**Product**
- A six-axis industrial robot arm for a floor mount: it handles parts, tends machines and welds.
- We are a specialist maker and sell through dealers, who install and service the arm themselves.
- Volume: 1,500 a year.

**Performance**
- Payload 20 kg, with its centre of gravity up to 100 mm ahead of the flange and 80 mm off its axis.
- Reach 1,813 mm, from the vertical axis to the wrist centre.
- Top speeds, base to flange: 200, 175, 190, 430, 430 and 630°/s.
- Repeatability 0.05 mm.
- The base turns more than a full circle, so that no sector of the cell is dead.
- With the wrist straight, wrist and forearm enter a round machine opening of 230 mm to a depth of 500 mm.

**Mates with**
- Floor plate: four M20 anchors on a 310 mm square; two 12 mm locating pins at (168, 126) and (−126, −168) mm from the centre, x forward.
- Tools: flange ISO 9409-1-50-7-M6.
- Cabinet: 400 V three-phase drives. The cabinet is a separate project.

**Environment and safety**
- Coolant splash and grinding dust: IP65.
- ISO 10218-1. The three main axes need mechanical stops that hold at full speed, load and reach.

**Mass**
- At most 280 kg, for dealers' lifting gear.

**Service**
- A dealer can change any motor on site.
- He can set every axis back to zero with a hand-held probe.

**Cost**
- Factory cost of the arm, without cabinet: at most €12,000.

The designer's answer:

## What the load asks of each axis

The reach fixes the link lengths. With the second axis 160 mm ahead of the first, a link of 780, an elbow offset of 150 and a forearm of 860 give 160 + 780 + √(860² + 150²) = 1,813 mm.

The worst static case is the arm stretched level. I estimate 22 kg for the link, 34 for the arm housing with its motors and 15.5 for forearm, wrist and flange. At A2 that makes 9.81 × (22 × 0.30 + 34 × 0.85 + 15.5 × 1.48 + 20 × 1.91) ≈ 950 N m. At the wrist, the load's centre lies √(253² + 80²) = 265 mm from A5: 52 N m, and about 55 with the head.

| Axis | Static need, N m | Motor × ratio, before losses | Rated, N m |
|---|---|---|---|
| A1 | none; it accelerates | 11 × 116.4 = 1,280 | 900 |
| A2 | 950 | 11 × 116.4 = 1,280 | 980 |
| A3 | 350 | 5 × 126 = 630 | 410 |
| A4, A5 | 55 | 1.4 × 80 = 112 | 63 |
| A6 | 16 | 0.9 × 50 = 45 | 25 |

A2 has only 3% in hand, so every kilogram far out counts. That decides the layout.

## Keeping weight off the second axis

| Choice | Taken | Alternative, and why it loses |
|---|---|---|
| A5 and A6 motors | Behind the elbow, with shafts through the forearm | In the wrist: 4.2 kg moves 1.0 m forward and adds 41 N m; the shafts saved give back about 13. A2 then has nothing in hand. Their leads would also cross A4, which turns ±350° |
| Link | Cast aluminium | Iron with the same walls: about 17 kg more, 60 N m more at A2, and over half of the 30 kg left under the mass limit |
| A2 balance | None | A gas cylinder: it relieves the motor, but adds a part and passes its dead centre within the 250° swing |
| A1 drive | Motor 100 mm beside the axis | Coaxial motor: it fills the centre, where six cables must rise |
| A1 stop | A finger that trails | A fixed lug of the same width: it stops the column at 173.7°, short of a full circle |

## One drive, used twice

A1 needs a hollow centre, so a 24-tooth pinion drives a 76-tooth gear round a guide tube with a 52 mm bore. A hollow cycloidal reducer of 36.75 to 1 follows. A2 needs nearly the same torque and takes the same motor, gears and reducer. The cost aim decides this: 3,000 like sets a year instead of two kinds of 1,500.

The reducers' own bearings carry these joints. Twelve M12 hold each output by friction: 12 × 60 kN × 0.12 × 0.062 m ≈ 5,400 N m, against a peak of 2,450. A pilot centres the joint and a diamond pin clocks it.

A3 has a coaxial motor and a solid reducer, since its cables pass outside.

## Three shafts in one forearm

Three 60 mm motors stand in a row behind the elbow. The A4 motor drives a 28 mm tube by belt; the A5 motor drives a 16 mm tube inside it; the A6 motor turns an 8 mm rod inside both. Spiral mitre gears turn the two inner drives at the wrist. A belt in the head carries A6 from the A5 axis forward to the flange's gears.

The A4 reducer gives torque only. The forearm hangs on a spindle in a crossed roller bearing, 70 × 100 × 13, estimated to bear 1,170 N m against a peak of 530.

## Stopping a run-in

The A1 finger meets a block on the base at 173.7°, slides 12.5° on a curved bar and jams at 186.2°. At peak torque the block sees 2,400 / 0.21 = 11.4 kN. Its soft steel tongue is meant to bend at about 27 kN and absorb the run-in. A2 meets polyurethane blocks, A3 a polyurethane ring on a soft sleeve. A stop that was hit at speed is renewed.

## Materials and processes at 1,500 a year

This volume pays for patterns, but hardly for dies of this size. So the large bodies are sand cast, with draft, core openings and machining stock.

| Pieces | Material | Process and what it asks |
|---|---|---|
| Foot, drum, column | Ductile iron | Sand cast, milled; their weight doesn't load A2 |
| Link, arm housing, forearm, wrist body, swivel frame | A356, heat treated to T6 by the foundry | Sand cast, milled; the link's core leaves by two covered openings |
| Connection box, belt cover | A356 | Sand cast, milled |
| A4 housing; band, retainer, spindle | 6061-T6; C45 | Turned; round seats cut true to each other |
| Pinions, centre gears | 16MnCr5 | Hobbed, case-hardened |
| Drive tubes, rod | Hardened shaft steel | Cut from stock, ground at the fits |
| Covers; connector and gland plates | 5052-H32; S235 | Laser cut, flat |
| Stop bar; finger | 42CrMo4 | Milled; investment cast; both tempered |
| Stop block | S355 | Milled and left soft |
| Tool flange | 42CrMo4 | Turned, drilled |

Motors with brakes and resolvers, reducers, mitre gears, belts, bearings, seals and connectors are bought.

## Cables

Power and data plug into a box at the rear of the base. Six cables loop inside the drum, which gives A1 its slack, and rise through the guide tube. Two go to the A1 motor and two to the A2 motor. Two trunks run on in a 30 mm conduit along the link and fan out under the arm. The conduit's free loops bow out to about 410 mm from the arm's middle plane, and the cell must leave room for them.

## Assembly and service

The column is fitted with both drives and set on drum and foot; then come link, arm housing, A4 unit and forearm. The wrist is built on the bench with its long shafts and slides in from the front. The rear motors follow; their belts are laid in before the forearm goes on.

Every motor unscrews from outside. The arm must be propped first, since the brake leaves with the motor, and for A2 or A3 the oil drained. The A3 motor sits in a plate that is dialled in on the reducer once; only a reducer change calls for that again. Each axis has a sprung pin over a V-notch: the dealer screws his probe on above it and finds zero.

## Check against the brief

- **Reach:** met, 1,813 mm.
- **Payload and its offset:** to be tested. The estimate leaves A2 3% in hand, without conduit and cables, so the first arm is to be weighed. Their share must be added to the sum before release; above 980 N m, the link or arm housing has to get lighter.
- **Speeds:** to be tested. The A4 and A5 reducers turn at 430 / 6 × 80 = 5,730 rpm, which their supplier must confirm for the lubricant.
- **Repeatability 0.05 mm:** to be tested, with points approached from one side. The A1 gears have 0.16 mm of play, which is 0.16 / 76 / 36.75 × 1,813 = 0.10 mm at the wrist on reversal. That misses 0.05: if the buyer needs it from both sides, the gears' play must come down to 0.07 mm or less.
- **More than a full circle:** met, ±185°.
- **Opening of 230 mm:** met. The head's furthest corner lies within √(82² + 57²) = 100 mm of the axis, against 115. The forearm starts 860 + 153 − 450.5 ≈ 563 mm behind the flange face, against a depth of 500.
- **Floor plate, flange, 400 V:** met. Four 22 mm holes on the 310 mm square take the M20 anchors, two of 12 mm lie at the pins, the flange has seven M6 on a 50 mm circle, and the motors are for 400 V.
- **IP65:** to be tested.
- **ISO 10218-1:** to be tested together with the cabinet, which holds the stop circuit.
- **Mechanical stops:** to be tested; the polyurethane needs a drop test, the tongue and the A3 sleeve a bend test.
- **Mass:** to be confirmed. 250 kg is specified, against at most 280; the pieces' masses are still to be summed.
- **Motor change and zeroing on site:** met.
- **Cost:** not costed; bought parts, castings and machining must be priced against €12,000 before release. Shared A1 and A2 drives, sand castings and flat laser-cut plates serve it.

design.py (build123d, millimetres) builds the pieces and their assembly, and ends with product, the parts list, where each made piece names the folder of its shop programs. Its other words: bodies: what moves as one, the first standing still; joins: how the copies of a body hold; joints: a tree, each at 0 in the pose drawn; stops: copies that meet at the end of a range; couples: gears, screws, belts and cables; followers: pushed along until they touch; springs: their two ends; cables: drawn only; order: each copy with the way it comes from, and how far; show: about six seconds of the product at work; stands: false if it is held, hung or bolted down; mounted: what a wall, door or bench holds; pushed: stays until it is moved on; yearly: how many are made in a year; spec: the ratings, loads, sizes and flows of such a product; drives: what moves each axis; tools: tool points with their payload. Part 1 of 6:

FILE: design.py
"""Six-axis industrial robot, 20 kg, reach 1813 mm: base, column, link arm, arm, in-line wrist.

Each link is drawn in its own frame: x forward along the link, y across it toward the motors of A2 and A3, z up.
"""

import functools
import math
from bisect import bisect
from itertools import accumulate
from typing import NamedTuple

from build123d import *


# ---------------------------------------------------------------- machined features

WAYS = {"+X": Vector(1, 0, 0), "-X": Vector(-1, 0, 0), "+Y": Vector(0, 1, 0), "-Y": Vector(0, -1, 0), "+Z": Vector(0, 0, 1), "-Z": Vector(0, 0, -1)}
PITCH = {3: 0.5, 4: 0.7, 5: 0.8, 6: 1, 8: 1.25, 10: 1.5, 12: 1.75, 20: 1.5}  # ISO metric; M20 is the fine thread of the plugs
CLEAR = {3: 3.4, 4: 4.5, 5: 5.5, 6: 6.6, 8: 9, 10: 11, 12: 13.5}  # ISO 273 medium
LEAD, PLAY, NIP, BOND = 0.5, 0.08, 0.02, 0.03  # lead-in of bores and spigots; clearance of a pilot; interference of a pressed bearing; play of a bonded one
TIGHT, FLOAT, GRIP = 0.01, 0.02, 0.04  # interference of a k5 journal; play of a floating outer ring; interference of a press fit that carries torque
EDGE_BREAK = 0.3  # cut edges that a hand meets are broken so much on the mill, or tumbled
FLAT_DEPTH = 0.5  # of the flat that a set screw bears on
HUB_CLIP, HUB_SHIM = (7.6, 0.9, 0.8), (8, 10, 0.5)  # on the shafts of 8. DIN 471: groove, its width, thickness; the shims are picked in steps of 0.02
DOWEL_LENGTHS = {4: 8, 5: 12, 6: 16, 8: 20, 10: 24}  # ISO 2338 m6
DIAMOND_PLAY, DIAMOND_LAND, DIAMOND_WAIST = 0.03, 0.2, 0.7  # a diamond pin's head: its play; its lands and its waist, in diameters
DIAMOND_PRESS, DIAMOND_COLLAR, DIAMOND_SINK = 0.02, (3, 2), (3.5, 2.1)  # its p6 shank's oversize; its collar and the counterbore for that: so much wider, so high
NOTCH_DEPTH, GAUGE_REACH = 1.5, 12.5  # of a mastering notch; from a gauge cartridge's seat to the land of its notch


class Holes(NamedTuple):
    """Holes that open toward way, with their mouths at the points. kind: plain, pointed (it ends in the drill's point), reamed, dowel (reamed blind), tapped (blind) or tapped through."""
    way: str
    at: list
    d: float
    depth: float
    kind: str = "plain"

    @property
    def drilled(self):
        return self.depth + (2 * PITCH[self.d] if self.kind == "tapped" else 1.5 * (self.kind == "dowel"))


class Seat(NamedTuple):
    """A bore or spot face, with the middle of its floor at the points. lead: chamfer of its mouth; spigot: diameter left standing in it."""
    way: str
    at: list
    d: float
    height: float
    lead: float = 0
    spigot: float = 0


class Flat(NamedTuple):
    """A milled face at level, from corner low to corner high, with corners of that radius."""
    way: str
    level: float
    low: tuple
    high: tuple
    height: float
    radius: float = 0


class Undercut(NamedTuple):
    """What a disc cutter of diameter d sweeps between two levels, along lines (two points) or arcs (three)."""
    way: str
    levels: tuple
    d: float
    paths: list


class Notch(NamedTuple):
    """A V of 90 degrees for a gauge pin, between two points of its land."""
    way: str
    at: list


class Key(NamedTuple):
    """A parallel key DIN 6885 A, as high as it is wide, and the depth of its seat in the shaft."""
    width: float
    length: float
    depth: float


LARGE_KEY, SMALL_KEY, HEAD_KEY, TUBE_KEY, MOTOR_KEY = Key(3, 10, 1.8), Key(2, 10, 1.2), Key(2, 16, 1.2), Key(3, 16, 1.8), Key(5, 40, 3)  # those of 3 are small, for hollow shafts


def point(axis, u, v, level):
    """A point by its level along an axis and its two other coordinates."""
    return Vector({"X": (level, u, v), "Y": (u, level, v), "Z": (u, v, level)}[axis[-1]])


def polar(radius, angle, centre=(0, 0)):
    return centre[0] + radius * math.cos(math.radians(angle)), centre[1] + radius * math.sin(math.radians(angle))


def spots(way, level, places):
    return way, [point(way, u, v, level) for u, v in places]


def ring(way, level, pcd, count, start=0, centre=(0, 0)):
    return spots(way, level, [polar(pcd / 2, start + 360 * k / count, centre) for k in range(count)])


def centred(way, level, centre=(0, 0)):
    return spots(way, level, [centre])


def both_sides(points):
    """An outline from its half on +y."""
    return [(x, -y, *rest) for x, y, *rest in points] + points[::-1]


def mirrored(places):
    return [(u, side * v) for u, v in places for side in (1, -1)]


def dowelled(way, at, d):
    """Blind holes that take half a dowel each."""
    return Holes(way, at, d, DOWEL_LENGTHS[d] / 2 + 0.5, "dowel")


def collared(holes):
    """Counterbores for the collars of diamond pins, which the mating face shuts in."""
    return Seat(holes.way, [at - WAYS[holes.way] * DIAMOND_SINK[1] for at in holes.at], holes.d + DIAMOND_SINK[0], DIAMOND_SINK[1])


def shaft_flat(d, start, end):
    """A flat on the +x side of a shaft along z."""
    return Flat("+X", d / 2 - FLAT_DEPTH, (-d, start), (d, end), 1)


def keyway(d, key, middle):
    """A key's seat on the +x side of a shaft along z."""
    return Flat("+X", d / 2 - key.depth, (-key.width / 2, middle - key.length / 2), (key.width / 2, middle + key.length / 2), key.depth + 1, key.width / 2 - 0.25)


def clip_groove(face, side):
    """Diameter, from and to of the groove whose circlip holds a shim against a hub's face, on that side of it."""
    wall = face + side * (HUB_SHIM[2] + HUB_CLIP[2])
    return HUB_CLIP[0], *sorted((wall, wall - side * HUB_CLIP[1]))


def facing(way, at=(0, 0, 0), x=None):
    """The place of a piece whose own z points that way."""
    return Location(Plane(at, WAYS[x or ("+Y" if "X" in way else "+X")], WAYS[way]))


# ---------------------------------------------------------------- axes

A2_AT = (160, 520)  # forward of A1, above the floor
LINK_LENGTH = 780
ARM_OFFSET = 150
FOREARM_LENGTH = 860
FLANGE_FACE = 153
POSE = {"A1": 0, "A2": -46, "A3": 101, "A4": 0, "A5": -38, "A6": 0}
RANGE = {"A1": (-185, 185), "A2": (-185, 65), "A3": (-138, 175), "A4": (-350, 350), "A5": (-130, 130), "A6": (-350, 350)}
MASTERING = {"A1": 0, "A2": -60, "A3": 90, "A4": 0, "A5": 0, "A6": 0}  # where each gauge pin finds its notch
PAYLOAD = 20

# ---------------------------------------------------------------- reducers: z = 0 is the seat of the case


class Reducer(NamedTuple):
    name: str
    ratio: float
    case: list
    output: list
    input: list
    case_holes: Holes
    output_holes: Holes
    grams: tuple
    input_holes: Holes = None
    case_ports: tuple = ()
    output_ports: tuple = ()


MAIN_PILOT, MAIN_FLANGE, MAIN_CASE_RING = 184, 20, (204, 16, 11.25)
MAIN_OUTPUT, MAIN_DROP, MAIN_OUTPUT_RING = 160, 50, (124, 12)
GEAR_LEVEL, GEAR_BORE, GEAR_RING = 36, 80, (98, 6)
# The pilot centres each output of A1 to A3, one diamond pin clocks it, and the screws carry its torque by friction, twice the peak or more
MAIN_DOWEL_ANGLE, ELBOW_DOWEL_ANGLE = 15, 180
MAIN_DOWEL, DRAIN_AT, DRAIN_D = polar(MAIN_OUTPUT_RING[0] / 2, MAIN_DOWEL_ANGLE), polar(70, -75), 6
MAIN_REDUCER = Reducer(
    "cycloidal reducer, hollow unit 100, 36.75 to 1, 980 N m, bore 66, with main bearings, seal and oil way", 36.75,
    [(80.2, -46), (92, -46, 1), (92, -MAIN_FLANGE), (111, -MAIN_FLANGE, 1), (111, 0, 1), (92, 0), (92, 3.2), (89.7, 3.2), (89.7, 6.8), (92, 6.8), (92, 11, 1), (86, 11), (86, 26, 1),
     (42.2, 26), (42.2, 16), (80.2, 16)],
    [(33, -MAIN_DROP, 1), (80, -MAIN_DROP, 1), (80, 15.8), (42.2, 15.8), (42.2, -40.2), (33, -40.2)],
    [(33, -40), (42, -40), (42, 26.2), (56, 26.2), (56, GEAR_LEVEL), (40, GEAR_LEVEL), (40, 42, 0.5), (33, 42)],
    Holes(*ring("+Z", 0, *MAIN_CASE_RING), CLEAR[10], MAIN_FLANGE), Holes(*ring("-Z", -MAIN_DROP, *MAIN_OUTPUT_RING), 12, 24, "tapped"), (7600, 8200, 1700),
    Holes(*ring("+Z", GEAR_LEVEL, *GEAR_RING), 6, 9.8, "tapped through"), output_ports=(dowelled(*centred("-Z", -MAIN_DROP, MAIN_DOWEL), 10), Holes(*centred("-Z", -MAIN_DROP, DRAIN_AT), DRAIN_D, 66)))

ELBOW_PILOT, ELBOW_FLANGE, ELBOW_CASE_RING = 132, 18, (146, 16, 11.25)
ELBOW_OUTPUT, ELBOW_DROP, ELBOW_OUTPUT_RING = 112, 42, (84, 9)
ELBOW_DOWEL = polar(ELBOW_OUTPUT_RING[0] / 2, ELBOW_DOWEL_ANGLE)
ELBOW_REDUCER = Reducer(
    "cycloidal reducer, unit 42, 126 to 1, 412 N m, with main bearings and seal", 126,
    [(56.2, -37), (66, -37, 1), (66, -ELBOW_FLANGE), (80, -ELBOW_FLANGE, 1), (80, 0, 1), (66, 0), (66, 3.2), (63.7, 3.2), (63.7, 6.8), (66, 6.8), (66, 10, 1), (61, 10), (61, 20, 1),
     (16.2, 20), (16.2, 12), (56.2, 12)],
    [(0, -ELBOW_DROP), (56, -ELBOW_DROP, 1), (56, 11.8), (20.2, 11.8), (20.2, -20.2), (0, -20.2)],
    [(0, -20), (20, -20), (20, 11.8), (16, 11.8), (16, 20.2), (19, 20.2), (19, 32), (9.51, 32, 0.5), (9.51, 4), (0, 4)],
    Holes(*ring("+Z", 0, *ELBOW_CASE_RING), CLEAR[6], ELBOW_FLANGE), Holes(*ring("-Z", -ELBOW_DROP, *ELBOW_OUTPUT_RING), 10, 18, "tapped"), (2900, 3100, 300),
    output_ports=(dowelled(*centred("-Z", -ELBOW_DROP, ELBOW_DOWEL), 8),))

ROLL_PILOT, ROLL_FLANGE, ROLL_CASE_RING = 90, 9, (102, 12, 15)
ROLL_OUTPUT, ROLL_RISE, ROLL_OUTPUT_RING = 76, 21, (57, 12)
ROLL_INPUT, ROLL_INPUT_LEVEL, ROLL_INPUT_RING = 42, -33.5, (35.5, 6)
ROLL_PORT = -7  # level of the grease port
ROLL_REDUCER = Reducer(
    "strain wave reducer, hollow unit 25 with raised output, 80 to 1, 63 N m, bore 29, for an outside main bearing", 80,
    [(17.7, -27.5), (45, -27.5, 0.8), (45, 0), (57.5, 0), (57.5, ROLL_FLANGE, 0.5), (45, ROLL_FLANGE), (45, 17, 0.8), (38.2, 17), (38.2, 2), (17.7, 2)],
    [(17.7, 2.2), (38, 2.2), (38, ROLL_RISE, 0.5), (17.7, ROLL_RISE)],
    [(14.5, ROLL_INPUT_LEVEL), (21, ROLL_INPUT_LEVEL, 0.3), (21, -27.7), (17.5, -27.7), (17.5, 20), (14.5, 20)],
    Holes(*ring("+Z", ROLL_FLANGE, *ROLL_CASE_RING), CLEAR[4], ROLL_FLANGE), Holes(*ring("+Z", ROLL_RISE, *ROLL_OUTPUT_RING), 4, 9, "tapped"), (1430, 420, 200),
    Holes(*ring("-Z", ROLL_INPUT_LEVEL, *ROLL_INPUT_RING), 3, 5.8, "tapped through"), (Holes(*centred("-Y", -ROLL_PILOT / 2, (0, ROLL_PORT)), 4, 28),))

BEND_PILOT, BEND_CASE_RING = 88, (100, 12, 15)
BEND_OUTPUT, BEND_RISE, BEND_OUTPUT_RING = 80, 15, (67, 18, 10)
BEND_DOWEL, A5_GAUGE_AT, NOTCH_PIN = (22, 0), (-49, 0), (5, 19)  # the notch pin stands in a hole of the case's flange: diameter, length
BEND_REDUCER = Reducer(
    "strain wave reducer, flat unit 25, 80 to 1, 63 N m, with crossed roller bearing, output seal and sealed, keyed input shaft", 80,
    [(13.2, -15), (44, -15, 0.8), (44, 0), (56, 0), (56, 11, 0.8), (40.2, 11), (40.2, -4), (16.2, -4), (16.2, -10), (13.2, -10)],
    [(0, 0), (16.2, 0), (16.2, -3.8), (40, -3.8), (40, BEND_RISE, 0.5), (0, BEND_RISE)],
    [(0, -28), (11, -28, 0.5), (11, -15.5), (13, -15.5), (13, -9.8), (16, -9.8), (16, -0.2), (0, -0.2)],
    Holes(*ring("+Z", 11, *BEND_CASE_RING), CLEAR[4], 11), Holes(*ring("+Z", BEND_RISE, *BEND_OUTPUT_RING), 5, 10.5, "tapped"), (760, 560, 90),
    case_ports=(Holes(*centred("+Z", 11, A5_GAUGE_AT), NOTCH_PIN[0] + 0.05, 11),), output_ports=(dowelled(*centred("+Z", BEND_RISE, BEND_DOWEL), 5),))

TWIST_PILOT, TWIST_CASE_RING = 50, (71, 8, 22.5)
TWIST_OUTPUT, TWIST_RISE, TWIST_OUTPUT_RING = 60, 29, (48, 8, 22.5)
TWIST_DOWEL = (14, 0)
TWIST_REDUCER = Reducer(
    "strain wave reducer, compact unit 20, 50 to 1, 25 N m, with crossed roller bearing, output seal and sealed, keyed input shaft", 50,
    [(5.4, -4), (25, -4, 0.5), (25, 0), (40.5, 0, 0.5), (40.5, 26, 0.5), (30.2, 26), (30.2, 12), (12.2, 12), (12.2, 2), (5.4, 2)],
    [(0, 12.2), (30, 12.2), (30, TWIST_RISE, 0.5), (0, TWIST_RISE)],
    [(0, -23), (4, -23, 0.3), (4, -7.5), (5.2, -7.5), (5.2, 2.2), (12, 2.2), (12, 12), (0, 12)],
    Holes(*ring("+Z", 26, *TWIST_CASE_RING), CLEAR[4], 26), Holes(*ring("+Z", TWIST_RISE, *TWIST_OUTPUT_RING), 4, 9, "tapped"), (620, 310, 45),
    output_ports=(dowelled(*centred("+Z", TWIST_RISE, TWIST_DOWEL), 4),))
SUNK_HEAD = (7.5, 4.5)  # counterbores of the M4 case screws of A5 and A6

# ---------------------------------------------------------------- servo motors: z = 0 is the flange, the shaft points up, the sockets stand on +x


class Servo(NamedTuple):
    name: str
    side: float
    length: float
    flange: float
    notch: float  # half the width of the sides, between the notches for the screws
    pilot: tuple  # diameter, height
    pcd: float
    screw: int
    shaft: tuple  # diameter, end
    key: tuple  # width, top, start, end; a shaft without one has a flat
    caps: list  # diameter, length
    sockets: tuple  # level, half the spacing, reach from the axis, size
    grams: float
    shoulder: float = 10  # of the shaft: what sits on it stops there, clear of the pilot
    flutes: int = 0  # round the first cap
    oiled: bool = True  # its shaft runs in oil
    band: float = 0  # the middle of its rear cover stands so much higher
    slots: int = 0  # across the last cap


SHAFT_STEP = 2  # the height of that shoulder
MAIN_MOTOR = Servo("AC servo motor 126, 400 V 3.1 kW 11 N m, with 24 V brake, resolver, PTC thermal protector and shaft seal", 126, 241, 13, 42, (110, 8), 145, 8, (24, 56), (8, 15, 14, 52), [(44, 4), (40, 18)],
                   (-168, 21, 88, 26), 12500, band=4, slots=2)
ELBOW_MOTOR = Servo("AC servo motor 110, 400 V 1.5 kW 5 N m, with 24 V brake, resolver, PTC thermal protector and shaft seal", 110, 146, 12, 37, (95, 8), 130, 8, (19, 40), (6, 12, 16, 38), [(94, 27), (50, 8), (40, 5)],
                    (-126, 19, 84, 26), 6600, flutes=12, slots=1)
WRIST_MOTOR = Servo("AC servo motor 60, 400 V 750 W 1.4 N m, long keyed shaft 14 x 55 for belt drive, with 24 V brake, resolver and PTC thermal protector", 60, 162, 8, 19.5, (50, 3), 70, 5, (14, 55),
                    (MOTOR_KEY.width, 9, 12, 12 + MOTOR_KEY.length), [(44, 4)], (-150, 14, 55, 20), 2400, oiled=False)
FLANGE_MOTOR = WRIST_MOTOR._replace(name="AC servo motor 60, 400 V 400 W 0.9 N m, with 24 V brake, resolver and PTC thermal protector", length=128, shaft=(14, 25), key=None, sockets=(-116, 14, 55, 20), grams=1800, shoulder=5)

# ---------------------------------------------------------------- base

FOOT_HEIGHT, FOOT_PARTING = 46, 17
FOOT_PLAN = [(185, -185, 30), (185, 185, 30), (-172, 185, 30), (-245, 100, 20), (-245, -100, 20), (-172, -185, 30)]
FOOT_POCKET = [(163, -107, 25), (163, 107, 25), (107, 163, 25), (-107, 163, 25), (-223, 70, 25), (-223, -70, 25), (-107, -163, 25), (107, -163, 25)]
FOOT_WEB = 27  # underside of the top plate
ANCHOR_SQUARE = 310
ANCHORS = Holes(*ring("+Z", FOOT_HEIGHT, ANCHOR_SQUARE * math.sqrt(2), 4, 45), 22, FOOT_HEIGHT)
DRUM_RING = (306, 12, 15)
DRUM_DOWEL_ANGLE = 150  # from the round dowel, which centres the drum on the foot, to the diamond pin, which clocks it
DRUM_DOWELS = [polar(DRUM_RING[0] / 2, angle) for angle in (0, DRUM_DOWEL_ANGLE)]
FOOT_DOWELS = dowelled(*spots("+Z", FOOT_HEIGHT, DRUM_DOWELS), 10)
FOOT_PINS = Holes(*spots("-Z", 0, [(168, 126), (-126, -168)]), 12, 20, "dowel")  # for the two locating pins of the floor plate
FOOT_TOP = Flat("+Z", FOOT_HEIGHT, (-250, -190), (190, 190), 5)
FOOT_SOLE = Flat("-Z", 0, (-250, -190), (190, 190), 5)
FOOT_SPOTS = Seat(*ring("-Z", FOOT_WEB + 2, *DRUM_RING), 21, 7)
FOOT_HOLES = Holes(*FOOT_SPOTS[:2], CLEAR[12], FOOT_HEIGHT - FOOT_WEB - 2)
FOOT_RECESS = [(0, 40), (122, 40, -5), (126, FOOT_HEIGHT + 4), (0, FOOT_HEIGHT + 4)]
FOOT_FIXTURE = Holes(*ring("+Z", FOOT_RECESS[0][1], 216, 12), CLEAR[8], 14)  # hold it on the mill
FOOT_SLOTS = Undercut("-Z", (12, 22), 80, [[(-78, 209), (78, 209)], [(-78, -209), (78, -209)], [(209, -88), (209, 88)], [(-218, 169), (-240, 143)], [(-218, -169), (-240, -143)]])
SLOT_MOUTHS = Undercut("-Z", (10, 24), 80, [[(-101, 223), (101, 223)], [(-101, -223), (101, -223)], [(223, -111), (223, 111)], [(-214, 194), (-264, 136)], [(-214, -194), (-264, -136)]])
FOOT_MARKS = [Flat(way, FOOT_PARTING, (182, -5.5), (200, 5.5), FOOT_HEIGHT, 5) for way in ("+Z", "-Z")]  # the groove that marks the front

DRUM_PARTING, DRUM_TOP, DECK = 268, 294, 260
DRUM_SKIN = [(0, 42), (175, 42), (179, DRUM_PARTING), (0, DRUM_PARTING)]  # leans 1 degree for the mould
DRUM_BAND = [(0, DRUM_PARTING), (182, DRUM_PARTING), (181.3, DRUM_TOP + 3), (0, DRUM_TOP + 3)]
DRUM_ROOM = [(0, 30), (135, 30), (136, 72, -4), (166, 84, -8), (169, 250, -10), (100, 250), (84, 236), (44, 236), (43, 280), (0, 280)]
DUCT_FACE, DUCT_HALF = -198, (100, 114)  # half its width at the foot and at the top
DECK_UNDERSIDE = 238
BOX_SCREWS = mirrored([(59, 86), (255, 86)])
# The stop block's soft tongue is the fuse of A1. It gives way at 27 kN, over twice the drive's peak, and takes a run-in at full speed and reach, 990 J, by bending 40 degrees at up to 50 kN.
STOP_BLOCK_FACE, STOP_BLOCK_LEVEL, STOP_BLOCK_SCREW = -124, 282, 46
STOP_BLOCK, STOP_NOSE, STOP_ROOT = (118, 24, 22), (18, 54, 102), (27, 8)  # its foot: width, height, thickness; its nose: width, from, to; the tongue's root: width, fillet
DRUM_SOLE = Flat("-Z", FOOT_HEIGHT, (-208, -185), (185, 185), 6)
DRUM_RIM = Seat(*centred("+Z", DRUM_TOP), 380, 5)
DRUM_DECK = Seat(*centred("+Z", DECK + 3), 196, 4)
DRUM_PILOT = Seat(*centred("+Z", DECK), MAIN_OUTPUT + PLAY, 3, LEAD)
DRUM_BORE = Seat(*centred("+Z", 230), 96, 31)
DRUM_BACKFACE = Undercut("+Z", (DECK_UNDERSIDE - 5, DECK_UNDERSIDE), 90, [[(31, 0)]])
DECK_HOLES = Holes(*ring("+Z", DECK, *MAIN_OUTPUT_RING), CLEAR[12], DECK - DECK_UNDERSIDE)
DRUM_FIXTURE = Holes(*spots("+Z", DRUM_PARTING, mirrored([polar(123, angle) for angle in range(15, 150, 30)])), CLEAR[8], 29)  # hold it on the mill
DRUM_THREADS = Holes(*ring("-Z", FOOT_HEIGHT, *DRUM_RING), 12, 22, "tapped")
SOLE_DOWELS = dowelled(*spots("-Z", FOOT_HEIGHT, DRUM_DOWELS), 10)
SOLE_DIAMOND = SOLE_DOWELS._replace(at=SOLE_DOWELS.at[1:])
DECK_DOWEL = dowelled(*centred("+Z", DECK, MAIN_DOWEL), 10)
# The oil of A1 drains from the reducer's lowest face, through a rib under the deck, to a plug in the drum's wall
DRAIN_LEVEL, DRAIN_FACE, DRAIN_RIB, DRAIN_SEAL = 249, -175, 18, (12, 1.5)
DRAIN_GROOVE = Seat(*centred("+Z", DECK - DRAIN_SEAL[1], DRAIN_AT), *DRAIN_SEAL)
DRAIN_DROP = Holes(*centred("+Z", DECK, DRAIN_AT), DRAIN_D, DECK - DRAIN_LEVEL)
DRAIN_SPOT = Seat(*centred("-Y", DRAIN_FACE, (DRAIN_AT[0], DRAIN_LEVEL)), 18, 5)
DRAIN_PLUG = Holes(*DRAIN_SPOT[:2], 10, 11, "tapped")
DRAIN_WAY = Holes(*DRAIN_SPOT[:2], 8, DRAIN_AT[1] - DRAIN_FACE + DRAIN_D / 2)
DUCT_FLAT = Flat("-X", DUCT_FACE, (-120, 38), (120, DRUM_PARTING + 4), 10)
DUCT_THREADS = Holes(*spots("-X", DUCT_FACE, [(y, z) for z, y in BOX_SCREWS]), 6, 13, "tapped")
DUCT_SPARES = Holes(*spots("+Z", DRUM_PARTING, mirrored([(-177, 100)])), 5, 10, "tapped")  # spare threads, for the user's lines, are shut by screws
DRUM_SPARE_SPOT = Seat(*centred("+X", 173.5, (0, 54)), 13, 4)
DRUM_SPARE = Holes(*DRUM_SPARE_SPOT[:2], 6, 9.5, "tapped")
STOP_BLOCK_FLAT = Flat("+Z", STOP_BLOCK_LEVEL - STOP_BLOCK[1] / 2, (-192, -STOP_BLOCK[0] / 2 - 0.05), (STOP_BLOCK_FACE, STOP_BLOCK[0] / 2 + 0.05), 30, 5)  # its walls take the block's thrust
STOP_BLOCK_THREADS = Holes(*spots("-X", STOP_BLOCK_FACE, [(side * STOP_BLOCK_SCREW, STOP_BLOCK_LEVEL) for side in (1, -1)]), 10, 23, "tapped through")

# The box, its two plates and the board lie with their z to the rear and their y up. The drum drains through the foot; the gland plate shuts the box off from it.
BOX_DEPTH, BOX_LEAN, BOX_HALF, BOX_LOW, BOX_HIGH = 48.5, 2.5, 97, 48, 266  # its rear face leans, and the depth is that at floor level
BOX_PLAN = [(BOX_HALF, BOX_LOW, 6), (BOX_HALF, BOX_HIGH, 6), (-BOX_HALF, BOX_HIGH, 6), (-BOX_HALF, BOX_LOW, 6)]
BOX_OPENING = [(58, 55, 6), (90, 87, 6), (90, 227, 6), (58, 259, 6), (-58, 259, 6), (-90, 227, 6), (-90, 87, 6), (-58, 55, 6)]
LEAN = Pos(0, 0, BOX_DEPTH) * Rot(-BOX_LEAN, 0, 0)
BOX_BACK, BOX_FRONT = (Flat(way, 0, (-100, 42), (100, 269), 4) for way in ("-Z", "+Z"))  # the front and its threads lie in the leaning plane
BOX_GRIP = 30
BOX_SINKS = Seat(*spots("+Z", BOX_GRIP, [(y, z) for z, y in BOX_SCREWS]), 11, 20)
BOX_HOLES = Holes(*BOX_SINKS[:2], CLEAR[6], BOX_GRIP)
BOX_THREADS = Holes(*spots("+Z", 0, [(side * 89, level) for level in (73, 237) for side in (1, -1)]), 5, 10, "tapped")
PLATE_THICK = 4
POWER_INLET, POWER_WINDOW, POWER_SCREWS = (0, 102), (86, 35), (103, 32)  # rectangular connector size 16 B
DATA_INLET, DATA_WINDOW, DATA_SCREWS = (-42, 140), 20.5, 28  # M23 flange socket
EARTH_AT = (50, 140)
GLANDS_AT, GLAND_HEIGHT = {"power": POWER_INLET, "resolver": (14, 210)}, 16  # split frames that take the cut-out of size 16 B
BOARD_AT, BOARD_SIZE, BOARD_THICK, BOARD_LIFT = (0, 203), (130, 86), 1.6, 10
BOARD_SCREWS = mirrored([(-60, 38), (0, 38), (60, 38)])
WINDOW_SCREWS = mirrored([(side * POWER_SCREWS[0] / 2, POWER_SCREWS[1] / 2) for side in (1, -1)])
POWER_THREADS = Holes(*spots("+Z", PLATE_THICK, [(POWER_INLET[0] + u, POWER_INLET[1] + v) for u, v in WINDOW_SCREWS]), 4, PLATE_THICK, "tapped through")
GLAND_THREADS = Holes(*spots("-Z", 0, [(x + u, y + v) for x, y in GLANDS_AT.values() for u, v in WINDOW_SCREWS]), 4, PLATE_THICK, "tapped through")
DATA_THREADS = Holes(*ring("+Z", PLATE_THICK, DATA_SCREWS, 4, 45, DATA_INLET), 3, PLATE_THICK, "tapped through")
EARTH_THREAD = Holes(*centred("+Z", PLATE_THICK, EARTH_AT), 6, PLATE_THICK, "tapped through")
PLATE_PORTS = Holes(*spots("+Z", PLATE_THICK, [(-82, level) for level in (155, 200)]), 10, PLATE_THICK, "tapped through")  # spare, and plugged
SPACER_THREADS = Holes(*spots("-Z", 0, [(BOARD_AT[0] + u, BOARD_AT[1] + v) for u, v in BOARD_SCREWS]), 3, PLATE_THICK, "tapped through")

STOP_BLOCK_HALF = [(STOP_BLOCK[0] / 2, 0, 5.5), (STOP_BLOCK[0] / 2, STOP_BLOCK[2], 1), (STOP_ROOT[0] / 2, STOP_BLOCK[2], STOP_ROOT[1]), (STOP_NOSE[0] / 2, STOP_NOSE[1], 30), (STOP_NOSE[0] / 2, STOP_NOSE[2], 2)]
STOP_BLOCK_PLAN = STOP_BLOCK_HALF + [(-x, *rest) for x, *rest in STOP_BLOCK_HALF[::-1]]
STOP_BLOCK_HOLES = Holes(*spots("-Z", 0, [(side * STOP_BLOCK_SCREW, 0) for side in (1, -1)]), CLEAR[10], STOP_BLOCK[2])
A1_GAUGE_RADIUS, A1_GAUGE_ANGLE = 176, -150  # over the drum's rim, which no stop touches
A1_GAUGE_AT = polar(A1_GAUGE_RADIUS, A1_GAUGE_ANGLE)
A1_NOTCH = Notch(*spots("+Z", DRUM_TOP, [polar(A1_GAUGE_RADIUS + side * 2.5, A1_GAUGE_ANGLE + MASTERING["A1"]) for side in (1, -1)]))

# ---------------------------------------------------------------- column, with the like spur stages of A1 and A2

MODULE, GEAR_TEETH, PINION_TEETH, BACKLASH = 2, 76, 24, 0.08
MOTOR_OFFSET = MODULE * (GEAR_TEETH + PINION_TEETH) / 2
MOTOR_RISE = 90  # from the reducer's seat to the motor's flange
GEAR_WIDTH, GEAR_GRIP = 22, 12
GEAR_BLANK = [(GEAR_BORE / 2, 0, LEAD), (MODULE * (GEAR_TEETH / 2 + 1), 0), (MODULE * (GEAR_TEETH / 2 + 1), GEAR_WIDTH), (GEAR_BORE / 2, GEAR_WIDTH, 1)]
GEAR_SINKS = Seat(*ring("+Z", GEAR_GRIP, *GEAR_RING), 11, GEAR_WIDTH - GEAR_GRIP)
GEAR_HOLES = Holes(*GEAR_SINKS[:2], CLEAR[6], GEAR_GRIP)
PINION_START, PINION_HUB, PINION_LENGTH, PINION_BORE, PINION_KEYWAY = MAIN_MOTOR.shoulder, 20, 46, 24.02, (8.04, 15.3)  # keyway DIN 6885, for the motor's key of 8 h9
PINION_BLANK = [(PINION_BORE / 2, 0, LEAD), (20, 0, 1), (20, PINION_HUB), (MODULE * (PINION_TEETH / 2 + 1), PINION_HUB), (MODULE * (PINION_TEETH / 2 + 1), PINION_LENGTH), (PINION_BORE / 2, PINION_LENGTH, LEAD)]
PINION_THREAD = Holes(*centred("+X", 20, (0, 10)), 6, 6, "tapped through")

A1_SEAT, A2_SEAT, A2_MOTOR_DROP = 310, -32, 20  # the A2 motor stands that many degrees below the horizontal
A1_MOTOR_AT = (-MOTOR_OFFSET, 0)
A2_MOTOR_AT = polar(MOTOR_OFFSET, 180 + A2_MOTOR_DROP, A2_AT)
PLATE_UNDERSIDE, CEILING = 296, 377
COLUMN_HUB = [(0, 286), (184, 286), (185, 323, -4), (118, 329, -24), (100, 388, -12), (0, 392)]
SHOULDER = [(0, -35), (118.5, -35), (119.5, 0), (118, 52, -9), (97, 52), (93, 55), (0, 67)]
COLUMN_NECK = [(314, 20, 154, -90, 112, 2.2, 0), (334, 24, 143, -66, 96, 2.4, 0), (356, 32, 146, -46, 76, 2.8, 0), (385, 36, 180, -36, 60, 3.5, 0), (430, 38, 236, -31, 51, 4.5, 0), (468, 56, 258, -29, 47, 5, 0)]
NECK_SCOOP = [(68, 400, 6), (108, 386, 14), (176, 420, 3), (68, 420, 4)]
GEAR_ROOM = [(0, -30), (112, -30), (112, -3), (88, -3), (87, 64, -8)]
PINION_ROOM = [(0, 29), (50, 31, -6), (50, 68, -6), (29, 70), (30, MOTOR_RISE + 8), (0, MOTOR_RISE + 8)]
NECK_ROOM = [(340, (60, -28), (126, 54)), (364, (52, -26), (132, 50)), (375, (52, -22), (148, 10)), (402, (52, -17), (186, 9))]  # level and two corners
PAD_FACE, PAD_HALF, PAD_LEVEL = 185, 86, 310
FRONT_PAD = (190, 40)  # its face, half its width
OIL_PLUGS = [(A2_AT[0], A2_AT[1] + side * 77) for side in (1, -1)]
OIL_PLUG_FACE, A1_PLUG_AT, A1_PLUG_FACE = 66, (-100, 360), -66
FITTED, FITTED_THREAD, POST_SCREW, HOLDER_SCREW = 16, (12, 18), 25, 40  # shoulder screws ISO 7379 take the stops' shear: diameter; thread, its length; lengths of the shoulder
FITTED_HEAD, FITTED_SOCKET, FITTED_NECK, FITTED_RELIEF, FITTED_PITCH = (24, 10), (8, 6.6), (9.57, 4), 2, 1.75  # across and along: head, hexagon socket, thread's neck

# The end stops of A2 are two blocks of polyurethane, 55 Shore D, on the ends of one steel holder; the link's lug meets them just past the range.
# Squeezed to half, at 85 kN, a block takes the 600 J of a run-in at full speed and reach, and is then renewed. The holder is drawn about A2
A2_STOP_RADIUS, FIN_ENDS, STOP_OVERRUN = 137, (0, -27), 0.5  # the angles of the lug's two faces on the link
BUFFER, HOLDER_SEAT, HOLDER_GRIP = (38, 38, 25), -46, 26  # along the radius, along the axis, thick
HOLDER_ANGLE = 180 + (sum(FIN_ENDS) - sum(RANGE["A2"])) / 2
BUFFER_ANGLE = HOLDER_ANGLE - FIN_ENDS[0] + RANGE["A2"][0] - STOP_OVERRUN  # of the struck faces, from the holder's middle
HOLDER_ENDS = [polar(BUFFER[2], BUFFER_ANGLE - 90, polar(A2_STOP_RADIUS + side * BUFFER[0] / 2, BUFFER_ANGLE)) for side in (-1, 1)]
HOLDER = both_sides([(117, 24, 60), (*HOLDER_ENDS[0], 1), (*HOLDER_ENDS[1], 1), (147, 54, 12)])
HOLDER_SCREW_ANGLE = 19
HOLDER_SINKS = Seat(*spots("+Z", HOLDER_GRIP, mirrored([polar(A2_STOP_RADIUS, HOLDER_SCREW_ANGLE)])), 25, BUFFER[1] - HOLDER_GRIP)
HOLDER_BORES = Holes(*HOLDER_SINKS[:2], FITTED, HOLDER_GRIP, "reamed")
HOLDER_PAD = [(*polar(radius, HOLDER_ANGLE + angle, A2_AT), 8) for radius, angle in ((112, -30), (157, -30), (160, -20), (160, 20), (157, 30), (112, 30))]
JUNCTION_AT, JUNCTION_PITCH, JUNCTION_FACE = (-142, 361), 24, 66
JUNCTION_SCREWS = [(JUNCTION_AT[0], JUNCTION_AT[1] + side * JUNCTION_PITCH / 2) for side in (-1, 1)]
COLUMN_CLIP_AT, COLUMN_CLIP_LEVEL = (-44, -150), 366  # beside the hub, where the link passes over the conduit with its buffer squeezed
A2_GAUGE_RADIUS, A2_GAUGE_ANGLE, FIN_TOP = 134, 48, -44
A2_GAUGE_AT = polar(A2_GAUGE_RADIUS, A2_GAUGE_ANGLE, A2_AT)
BAR_RADIUS, BAR_WIDTH, BAR_THICK, BAR_LEVEL = 176, 20, 18, 334
POST_SEAT, POST_ANGLE, POST = 322, 27, (32, 22, 33)  # a post's size along the radius, along the bar and up
POSTS = [polar(BAR_RADIUS, side * POST_ANGLE) for side in (1, -1)]
COLUMN_SOLE = Seat(*centred("-Z", PLATE_UNDERSIDE), 420, 10)
A1_FLANGE_ROOM = Seat(*centred("-Z", A1_SEAT), 232, A1_SEAT - PLATE_UNDERSIDE)
A1_PILOT = Seat(*centred("-Z", A1_SEAT + 12), MAIN_PILOT + PLAY, 12, 1)
A1_THREADS = Holes(*ring("-Z", A1_SEAT, *MAIN_CASE_RING), 10, 18, "tapped")
TUBE_SPOT = Seat(*centred("-Z", CEILING), 74, 6)
TUBE_SEAT = Seat(*centred("-Z", 396), 60, 396 - CEILING, LEAD)
POST_SINKS = Seat(*spots("-Z", BAR_LEVEL - POST_SCREW - 1, POSTS), 25, 13)
POST_HOLES = Holes(*POST_SINKS[:2], FITTED, POST_SEAT - POST_SINKS.at[0].Z, "reamed")
POST_FITS = [POST_HOLES._replace(at=POST_HOLES.at[:1]), POST_HOLES._replace(at=POST_HOLES.at[1:], d=FITTED + 0.5, kind="plain")]  # one locates the bar, one takes up the pitch of its threads
POST_SCOOPS = Undercut("-Z", (POST_SEAT, POST_SEAT + 8), 100, [[polar(246, side * POST_ANGLE), polar(206, side * POST_ANGLE)] for side in (1, -1)])
COLUMN_FIXTURE = Holes(*spots("+Z", 329, mirrored([polar(160, angle) for angle in (65, 115, 138)])), CLEAR[8], 40)  # hold it on the mill
A1_GAUGE_SPOT = Seat(*centred("+Z", DRUM_TOP + GAUGE_REACH, A1_GAUGE_AT), 13, 20)
A1_GAUGE = Holes(*A1_GAUGE_SPOT[:2], 8, 10.5, "tapped through")
A1_MOTOR_PAD = Flat("+Z", A1_SEAT + MOTOR_RISE, (-176, -96), (-28, 76), 8)
A1_MOTOR_PILOT = Seat(*centred("+Z", A1_SEAT + MOTOR_RISE - 9, A1_MOTOR_AT), MAIN_MOTOR.pilot[0] + PLAY, 9, 1)
A1_MOTOR_THREADS = Holes(*ring("+Z", A1_SEAT + MOTOR_RISE, MAIN_MOTOR.pcd, 4, 45, A1_MOTOR_AT), 8, 15, "tapped")
COLUMN_CLIP_PAD = Flat("+Z", COLUMN_CLIP_LEVEL, (-70, COLUMN_CLIP_AT[1] - 7.6), (-20, COLUMN_CLIP_AT[1] + 7.6), 14, 7)  # its walls keep the clip from turning
COLUMN_CLIP = Holes(*centred("+Z", COLUMN_CLIP_LEVEL, COLUMN_CLIP_AT), 6, 12, "tapped")
PLUG_RELIEFS = [Flat("+Z", level, (-22, -30), (x, 38), 36, 10) for level, x in ((520, 22), (489, 9))]  # room to grip the A1 motor's plug
A2_FLANGE_ROOM = Seat(*centred("-Y", A2_SEAT, A2_AT), 244, 18)
A2_PILOT = Seat(*centred("-Y", A2_SEAT + 12, A2_AT), MAIN_PILOT + PLAY, 12, 1)
A2_THREADS = Holes(*ring("-Y", A2_SEAT, *MAIN_CASE_RING[:2], MAIN_CASE_RING[2] + A2_MOTOR_DROP, A2_AT), 10, 18, "tapped")
A2_STOP_FACE = Seat(*centred("-Y", HOLDER_SEAT, A2_AT), 322, 30)
A2_STOP_BORES = Seat(*spots("-Y", HOLDER_SEAT + HOLDER_SCREW - HOLDER_GRIP + 1, [polar(A2_STOP_RADIUS, HOLDER_ANGLE + side * HOLDER_SCREW_ANGLE, A2_AT) for side in (1, -1)]), FITTED, HOLDER_SCREW - HOLDER_GRIP + 1, LEAD)
A2_STOP_THREADS = Holes(*A2_STOP_BORES[:2], *FITTED_THREAD, "tapped")
A1_PLUG_SPOT = Seat(*centred("-Y", A1_PLUG_FACE, A1_PLUG_AT), 34, 10)
A1_PLUG = Holes(*A1_PLUG_SPOT[:2], 20, 20, "tapped through")
A2_MOTOR_PAD = Flat("+Y", A2_SEAT + MOTOR_RISE, (A2_MOTOR_AT[0] - 76, A2_MOTOR_AT[1] - 67), (A2_MOTOR_AT[0] + 66, A2_MOTOR_AT[1] + 67), 12, 10)
A2_MOTOR_PILOT = Seat(*centred("+Y", A2_SEAT + MOTOR_RISE - 9, A2_MOTOR_AT), MAIN_MOTOR.pilot[0] + PLAY, 9, 1)
A2_MOTOR_THREADS = Holes(*ring("+Y", A2_SEAT + MOTOR_RISE, MAIN_MOTOR.pcd, 4, 45, A2_MOTOR_AT), 8, 15, "tapped")
OIL_PLUG_SPOTS = Seat(*spots("+Y", OIL_PLUG_FACE, OIL_PLUGS), 34, 4)
OIL_PLUG_THREADS = Holes(*OIL_PLUG_SPOTS[:2], 20, 28, "tapped through")
A2_GAUGE_SPOT = Seat(*centred("+Y", FIN_TOP + GAUGE_REACH, A2_GAUGE_AT), 18, 50)
A2_GAUGE = Holes(*A2_GAUGE_SPOT[:2], 8, 9, "tapped through")
JUNCTION_SPOTS = Seat(*spots("+Y", JUNCTION_FACE, JUNCTION_SCREWS), 22, 4)
JUNCTION_THREADS = Holes(*JUNCTION_SPOTS[:2], 5, 10, "tapped")
PAD_FLATS = [Flat(way, side * PAD_FACE, (-95, 286), (95, 330), 5) for way, side in (("+Y", 1), ("-Y", -1))]
PAD_FIELDS = [Flat(way, side * (PAD_FACE - 1.5), (-40, 298.5), (40, 321.5), 2, 5) for way, side in (("+Y", 1), ("-Y", -1))]
PAD_THREADS = [Holes(*spots(flat.way, flat.level, [(-55, PAD_LEVEL), (55, PAD_LEVEL)]), 10, 18, "tapped") for flat in PAD_FLATS]  # for the fork pockets

GUIDE_TUBE_LEVEL = 232
TUBE_TRACK, TUBE_SPIGOT = (30, 118, 141), (30.04, CEILING - GUIDE_TUBE_LEVEL, 160)  # the seal's hard track and the press fit: radius, from, to
GUIDE_TUBE = [(26, 0, 1.5), (29, 0, LEAD), (29, TUBE_TRACK[1] - 4), TUBE_TRACK[:2], TUBE_TRACK[::2], (33, TUBE_TRACK[2], LEAD), (33, TUBE_SPIGOT[1]), TUBE_SPIGOT[:2], (*TUBE_SPIGOT[::2], 1),
              (26, TUBE_SPIGOT[2], 1.5)]
POST_PLAN = [(-POST[0] / 2, -POST[1] / 2, 1), (POST[0] / 2, -POST[1] / 2, 1), (POST[0] / 2, POST[1] / 2, 10), (-POST[0] / 2, POST[1] / 2, 10)]  # the shoe meets its flat side
POST_CHANNEL = Flat("+Z", BAR_LEVEL - POST_SEAT, (-BAR_WIDTH / 2 - 0.5, -20), (BAR_WIDTH / 2 + 0.5, 20), POST[2])
POST_BORE = Holes(*centred("+Z", POST_CHANNEL.level), FITTED, POST_CHANNEL.level, "reamed")
BAR_THREADS = Holes(*spots("+Z", BAR_THICK, POSTS), 12, BAR_THICK, "tapped through")
# The finger is drawn about A1, with z = 0 under the bar. Its shoe is closed round the bar, and slides on two PTFE liners: it would cock at a friction of 0.5, and they have 0.15.
FINGER_TRAVEL = 12.5
SHOE_BACK, SHOE_FRONT, SHOE_WALL, SHOE_PLAY, LINER_WALL = 155, 194, 5, 0.1, 1.5
SHOE_LOW, SHOE_TOP = -LINER_WALL - SHOE_WALL, BAR_THICK + LINER_WALL + SHOE_WALL
SHOE_SLOT = (160.5, -LINER_WALL), (BAR_RADIUS + BAR_WIDTH / 2 + LINER_WALL, BAR_THICK + LINER_WALL)
LINER_HEIGHT, LINER_STUD = 8, (8, 3)  # its stud keeps a liner in the shoe: diameter, height
LINER_HOLES = Holes(*centred("+Z", SHOE_TOP, (BAR_RADIUS, 0)), LINER_STUD[0], SHOE_TOP - SHOE_LOW)
LEG_BACK, LEG_FRONT, LEG_HALF, LEG_END, LEG_TAPER = 200, 223, 13, 277 - BAR_LEVEL, 3
BOOT_WALLS, BOOT_HEIGHT = (1.5, 2.5), 19  # the boot, flush with the leg, quietens its knock on the stop block: its walls along and across the radius
BOOT = (LEG_BACK, -LEG_HALF), (LEG_FRONT - LEG_TAPER, LEG_HALF)
TOE = [(x + side * BOOT_WALLS[0], y + side * BOOT_WALLS[1]) for (x, y), side in zip(BOOT, (1, -1))]
FINGER_SIDE = [(SHOE_BACK, SHOE_LOW), (LEG_BACK, SHOE_LOW, 7), (LEG_BACK, LEG_END + BOOT_HEIGHT), (BOOT[1][0], LEG_END + BOOT_HEIGHT), (LEG_FRONT, SHOE_LOW), (LEG_FRONT, 15, 3), (SHOE_FRONT, SHOE_TOP, 20), (SHOE_BACK, SHOE_TOP, 3)]


def shoe_end(x):
    """Half the shoe's length at x: its ends slant, to meet the posts flat."""
    slant = math.radians(POST_ANGLE - FINGER_TRAVEL)
    return x * math.tan(slant) - POST[1] / 2 / math.cos(slant)


SHOE = both_sides([(SHOE_BACK, shoe_end(SHOE_BACK)), (SHOE_FRONT, shoe_end(SHOE_FRONT), 2), (LEG_FRONT, LEG_HALF)])
LINER = both_sides([(x, shoe_end(x) - 0.5) for x in (SHOE_SLOT[0][0] + PLAY / 2, SHOE_SLOT[1][0] - PLAY / 2)])

# ---------------------------------------------------------------- link arm

LINK_ROWS = [(-99, -162, -88, -99, 99, 5, 0), (12, -162, -88, -98, 98, 5, 0), (130, -162, -91, -85, 85, 5, 0), (250, -161, -95, -69, 69, 5, 0), (380, -160, -99, -59, 59, 5, 0),
             (490, -161, -101, -57, 57, 5, 0), (610, -164, -102, -63, 63, 5, 0), (700, -166, -102, -73, 73, 5, 0), (770, -166, -102, -80, 80, 5, 0), (860, -166, -102, -80, 80, 5, 0)]
LINK_ENDS = dict(start=99, end=80, draft=4)
LINK_WALL, LINK_BACK = 8, -170
A3_SEAT = -48
A3_AT = (LINK_LENGTH, 0)
SHOULDER_FACE, SHOULDER_GRIP, ELBOW_FACE, ELBOW_GRIP = A2_SEAT - MAIN_DROP, 22, A3_SEAT - ELBOW_DROP, 20
COVER_THICK, SHOULDER_COVER, SHOULDER_COVER_RING, ELBOW_COVER, ELBOW_COVER_RING = 3, 174, (161, 6), 132, (119, 6)
LINK_CLIPS_AT = [(200, 0), (390, 0), (580, 0)]
LINK_BOSSES = [Seat(*centred("+Y", SHOULDER_FACE + 3), 184, 6), Seat(*centred("+Y", ELBOW_FACE + 3, A3_AT), 136, 6)]
LINK_PILOTS = [Seat(*centred("+Y", SHOULDER_FACE), MAIN_OUTPUT + PLAY, 3, LEAD), Seat(*centred("+Y", ELBOW_FACE, A3_AT), ELBOW_OUTPUT + PLAY, 3, LEAD)]
LINK_HOLES = [Holes(*ring("+Y", SHOULDER_FACE, *MAIN_OUTPUT_RING), CLEAR[12], SHOULDER_GRIP), Holes(*ring("+Y", ELBOW_FACE, *ELBOW_OUTPUT_RING, 0, A3_AT), CLEAR[10], ELBOW_GRIP)]
LINK_DOWELS = [dowelled(*centred("+Y", SHOULDER_FACE, (MAIN_DOWEL[0], -MAIN_DOWEL[1])), 10), dowelled(*centred("+Y", ELBOW_FACE, (LINK_LENGTH + ELBOW_DOWEL[0], -ELBOW_DOWEL[1])), 8)]
OIL_WAY_GROOVE = Seat(*centred("+Y", SHOULDER_FACE - DRAIN_SEAL[1], (DRAIN_AT[0], -DRAIN_AT[1])), *DRAIN_SEAL)  # its O-ring shuts the oil way of the A2 reducer
LINK_SPOTS = Seat(*spots("+Y", -106.5, mirrored([(677, 44)])), 16, 5)
FIN = [(-72, (104, -108), (138, FIN_TOP + 2)), (-30, (103, -106), (152, FIN_TOP + 3)), (0, (102, -104), (156, FIN_TOP + 3.6)), (4, (102.2, -103), (155.8, FIN_TOP + 3.4))]  # stop lug of A2: level and two corners
FIN_PAD, FIN_PAD_LEVEL, FIN_PAD_TAPER = [(92, -110, 20), (180, -110, 20), (180, 35, 20), (92, 35, 20)], -116, 40  # thickens the wall under that lug inward, and joins it to the shoulder's floor
FIN_FLAT = Flat("+Y", FIN_TOP, (96, -78), (162, 10), 5)
FIN_BACK = Seat(*centred("+Y", -86), 234, 44, 0, 184)
FIN_FACES = [[(*polar(side * off, angle + 90, polar(radius, angle)), 11) for radius, off in ((104, 0), (172, 0), (172, 28), (104, 28))[::side]] for angle, side in zip(FIN_ENDS, (1, -1))]  # what is milled off its ends
A2_NOTCH = Notch(*spots("+Y", FIN_TOP, [polar(A2_GAUGE_RADIUS + side * 3, A2_GAUGE_ANGLE + MASTERING["A2"]) for side in (1, -1)]))
A3_STOP_RADIUS, A3_STOP_ANGLE, A3_GAUGE_RADIUS, LUG_TOP = 98, sum(RANGE["A3"]) / 2, 104, -76
LUG = [(698, -112), (698, LUG_TOP + 2), (673, LUG_TOP + 2), (669, -94, 12), (642, -104), (642, -112)]  # stop lug of A3
LUG_FLAT = Flat("+Y", LUG_TOP, (664, -32), (704, 32), 4)
# The end stop of A3 is a ring of the same polyurethane on a soft steel sleeve. The ring takes 120 J of a full-speed 170; at 30 kN, half of what the lug bears, the sleeve bends and takes the rest
ELBOW_BUFFER, SLEEVE, SLEEVE_SPIGOT, SLEEVE_SINK = (17.5, 46, 23), (18, 25), (20, 40), (13.5, 18)  # bore, outside, length; then each a diameter and a level
ELBOW_SLEEVE = [(CLEAR[8] / 2, -SLEEVE_SPIGOT[1]), ((SLEEVE_SPIGOT[0] - PLAY / 2) / 2, -SLEEVE_SPIGOT[1], LEAD), ((SLEEVE_SPIGOT[0] - PLAY / 2) / 2, 0), (SLEEVE[0] / 2, 1), (SLEEVE[0] / 2, SLEEVE[1], LEAD),
                (SLEEVE_SINK[0] / 2, SLEEVE[1]), (SLEEVE_SINK[0] / 2, SLEEVE_SINK[1]), (CLEAR[8] / 2, SLEEVE_SINK[1])]
LUG_FACES = Seat(*spots("+Y", -100, mirrored([polar(A3_STOP_RADIUS, RANGE["A3"][1] + STOP_OVERRUN - A3_STOP_ANGLE, A3_AT)])), ELBOW_BUFFER[1] + 2, 26)
A3_NOTCH = Notch(*spots("+Y", LUG_TOP, [(LINK_LENGTH - A3_GAUGE_RADIUS + side * 3, 0) for side in (1, -1)]))
LINK_BACKS = [Seat(*centred("-Y", LINK_BACK), 184, 6), Seat(*centred("-Y", LINK_BACK, A3_AT), 142, 6)]
LINK_OPENINGS = [Seat(*centred("-Y", SHOULDER_FACE - SHOULDER_GRIP), 150, 66), Seat(*centred("-Y", ELBOW_FACE - ELBOW_GRIP, A3_AT), 107, 60)]
COVER_THREADS = [Holes(*ring("-Y", LINK_BACK, *SHOULDER_COVER_RING), 5, 11, "tapped"), Holes(*ring("-Y", LINK_BACK, *ELBOW_COVER_RING, 0, A3_AT), 5, 11, "tapped")]
LINK_FLOORS = [((0, 0), 84, SHOULDER_FACE, SHOULDER_GRIP), (A3_AT, 48, ELBOW_FACE, ELBOW_GRIP)]  # six holes in each, sunk from both sides, hold it on the mill
LINK_FIXTURE = [Holes(*ring("+Y", face, pcd, 6, 0, at), CLEAR[8], grip) for at, pcd, face, grip in LINK_FLOORS]
LINK_FIXTURE_SINKS = [Holes(*ring(way, level, pcd, 6, 0, at), 17, 4.5, "pointed") for at, pcd, face, grip in LINK_FLOORS for way, level in (("+Y", face), ("-Y", face - grip))]
LINK_CLIP_SPOTS = Seat(*spots("-Y", LINK_BACK, LINK_CLIPS_AT), 26, 4)
LINK_CLIPS = Holes(*LINK_CLIP_SPOTS[:2], 6, 12, "tapped")

# ---------------------------------------------------------------- arm housing: the origin lies on A4, above A3

ARM_REAR, ARM_FRONT, ARM_SPIGOT = -54, 313, 94
ELBOW_AT = (0, -ARM_OFFSET)
ARM_ROWS = [(-56, -42, 42, -99, 99, 4.5, 0), (0, -44, 44, -98, 98, 4, 0), (60, -52, 52, -88, 88, 3, 0), (140, -62, 62, -75, 75, 2.4, 0), (220, -67, 67, -68.5, 68.5, 2.1, 0), (304, -67.8, 67.8, -67.8, 67.8, 2.03, 0)]
ARM_ROOM_ROWS = [(23, -38, 38, -87, 87, 3.5, 0), (60, -45, 45, -81, 81, 3, 0), (140, -55, 55, -67, 67, 2.4, 0), (200, -58, 58, -60, 60, 2.1, 0), (232, -50, 50, -50, 50, 2, 0), (262, -43, 43, -43, 43, 2, 0)]
ELBOW_RING = [(0, 0), (101.5, 0), (100, -75, -3), (0, -75)]
ELBOW_ROOM = [(0, 8), (93, 8), (92, 0), (82, -6), (82, -11), (50, -11), (50, -24), (62, -26), (62, -51), (80, -51), (80.5, -84), (0, -84)]
GUSSET = [(-40, -20, 6), (-50, -80, 6), (60, -190, 6), (150, -160, 20), (183, -122, 20), (183, -40, 6)]
ARM_NECK = [(-44, -22, 6), (-52, -80, 6), (40, -110, 6), (74, -92, 10), (74, -26, 6)]
LOAD_PADS, LOAD_PAD_TOP = (31, 180), 66
SIDE_BOSSES, SIDE_BOSS_FACE = [(181, -27), (229, -27)], 73
ARM_CLIPS_AT, ARM_CLIP_FACE = [(x, -55) for x in (137, 16)], 60
WRIST_MOTOR_PITCH, BELT_ROOM, LID_LEVEL = 65, (-38, 11), 39
WRIST_MOTORS_AT = {"A4": (WRIST_MOTOR_PITCH, 0), "A5": (-WRIST_MOTOR_PITCH, 0), "A6": (0, 0)}
LID, LID_AT, LID_SCREWS = (66, 112), -18, mirrored([(-30, 49), (4, 49)])
POCKET_RIB, DISC = 12, 36
ARM_SCREW_CIRCLE, ARM_SCREW_ANGLES, FLANGE_GRIP = 120, (25.5, 38.5, 51.5, 64.5), 10
ARM_SCREWS = [polar(ARM_SCREW_CIRCLE / 2, quarter + angle) for quarter in range(0, 360, 90) for angle in ARM_SCREW_ANGLES]
ARM_POCKET = [(72, 238), (53, 262, -12), (53, 300), (72, 302)]
SUPPLY_PORTS, SUPPLY_FACE = [(94, -84), (136, -86), (125, -116), (110, -117)], -2
BRACKET_LEVEL, BRACKET_THICK, BRACKET_SCREWS, FITTING_AT = -19, 4, [(168, -93), (163, -123)], (230, -91)
BRACKET = [(154, -134, 6), (254, -114, 20), (254, -69.5, 20), (154, -82, 6)]
A3_STOP_AT, A3_GAUGE_AT, RIM_FACE = polar(A3_STOP_RADIUS, A3_STOP_ANGLE, ELBOW_AT), polar(A3_GAUGE_RADIUS, 180 + MASTERING["A3"], ELBOW_AT), -72
GAUGE_EAR = [(-14, -265, 8), (14, -265, 8), (16, -240), (-16, -240)]
MOTOR_PLATE_SEAT, MOTOR_PLATE_D, MOTOR_PLATE_THICK, MOTOR_PLATE_RING, MOTOR_PLATE_GRIP = -14, 169.5, 12, (154, 12), 7  # free in its recess, to be dialled in on the reducer's input and clamped
ARM_REAR_FLAT = Flat("-X", ARM_REAR, (-104, -47), (104, 47), 8)
BELT_TAKE_UP = 0.75  # the A4 and A5 motors slide so far each way, on screws one size under their holes, to tension their belts
WRIST_MOTOR_PILOTS = {axis: Seat(*centred("-X", BELT_ROOM[0] + 2, at), WRIST_MOTOR.pilot[0] + (PLAY if axis == "A6" else 2 * BELT_TAKE_UP), BELT_ROOM[0] + 2 - ARM_REAR, LEAD)
                      for axis, at in WRIST_MOTORS_AT.items()}
WRIST_MOTOR_THREADS = {axis: Holes(*ring("-X", ARM_REAR, WRIST_MOTOR.pcd, 4, 45, at), 5 if axis == "A6" else 4, 10, "tapped") for axis, at in WRIST_MOTORS_AT.items()}
A4_BEARING_SEAT = Seat(*centred("-X", 22), 37 + FLOAT, 22 - BELT_ROOM[1])  # bored through; a cast funnel leads the bearing in from the front
A3_PLUG_SPOTS = Seat(*spots("-X", -95, [(-23, ELBOW_AT[1] + side * 20) for side in (1, -1)]), 16, 8)  # fill and drain
A3_PLUGS = Holes(*A3_PLUG_SPOTS[:2], 10, 11, "tapped")
A3_OIL_WAYS = Holes(*A3_PLUG_SPOTS[:2], 6, 52)
ARM_FRONT_FLAT = Seat(*centred("+X", ARM_FRONT), 144, 7)
ARM_PILOT = Seat(*centred("+X", ARM_FRONT - 6), ARM_SPIGOT + PLAY, 6, LEAD)
ARM_HOLES = Holes(*spots("+X", ARM_FRONT, ARM_SCREWS), CLEAR[5], FLANGE_GRIP)
ARM_DOWEL = dowelled(*centred("+X", ARM_FRONT, (ARM_SCREW_CIRCLE / 2, 0)), 5)
ARM_BACKFACES = Undercut("+X", (ARM_FRONT - FLANGE_GRIP - 6, ARM_FRONT - FLANGE_GRIP), DISC, [[polar(73, quarter + angle) for angle in (ARM_SCREW_ANGLES[0], 45, ARM_SCREW_ANGLES[-1])] for quarter in range(0, 360, 90)])
LID_FLAT = Flat("+Z", LID_LEVEL, (-62, -90), (17, 90), 10)
LID_THREADS = Holes(*spots("+Z", LID_LEVEL, LID_SCREWS), 4, 8.5, "tapped")
LOAD_FLATS = [Flat("+Z", LOAD_PAD_TOP, (x - 13, -58), (x + 13, 58), 5) for x in LOAD_PADS]
LOAD_THREADS = Holes(*spots("+Z", LOAD_PAD_TOP, mirrored([(x, 42) for x in LOAD_PADS])), 8, 12, "tapped")
MOTOR_PLATE_RECESS = Seat(*centred("+Y", MOTOR_PLATE_SEAT, ELBOW_AT), 170, 12)
MOTOR_PLATE_THREADS = Holes(*ring("+Y", MOTOR_PLATE_SEAT, *MOTOR_PLATE_RING, 0, ELBOW_AT), 5, 11, "tapped")
SIDE_SPOTS = Seat(*spots("+Y", SIDE_BOSS_FACE, SIDE_BOSSES), 28, 4)
SIDE_THREADS = Holes(*SIDE_SPOTS[:2], 6, 9, "tapped")
ARM_CLIP_SPOT = Seat(*spots("+Y", ARM_CLIP_FACE, ARM_CLIPS_AT), 20, 4)
ARM_CLIP = Holes(*ARM_CLIP_SPOT[:2], 6, 12, "tapped")
SUPPLY_SPOTS = Seat(*spots("+Y", SUPPLY_FACE, SUPPLY_PORTS), 28, 3)
SUPPLY_THREADS = [Holes("+Y", SUPPLY_SPOTS.at[:1], 20, 20, "tapped through"), Holes("+Y", SUPPLY_SPOTS.at[1:3], 10, 20, "tapped through"), Holes("+Y", SUPPLY_SPOTS.at[3:], 10, 11, "tapped")]
ARM_SPARE_SPOT = Seat(*centred("-Z", -66, (258, 0)), 13, 4)
ARM_SPARE = Holes(*ARM_SPARE_SPOT[:2], 6, 12, "tapped")
ELBOW_RIM = Seat(*centred("-Y", RIM_FACE, ELBOW_AT), 206, 4)
RIM_SPOTS = Seat(*spots("-Y", RIM_FACE, [A3_STOP_AT, A3_GAUGE_AT]), 52, 4)
A3_GAUGE_STEP = Flat("+Y", -44, (-24, -278), (24, -252), 46)
A3_GAUGE_SPOT = Seat(*centred("+Y", LUG_TOP + GAUGE_REACH, A3_GAUGE_AT), 16, 65)
A3_GAUGE = Holes(*A3_GAUGE_SPOT[:2], 8, 8.5, "tapped through")
A3_FLANGE_ROOM = Seat(*centred("-Y", A3_SEAT, ELBOW_AT), 166, 24)
A3_PILOT = Seat(*centred("-Y", A3_SEAT + 11, ELBOW_AT), ELBOW_PILOT + PLAY, 11, 1)
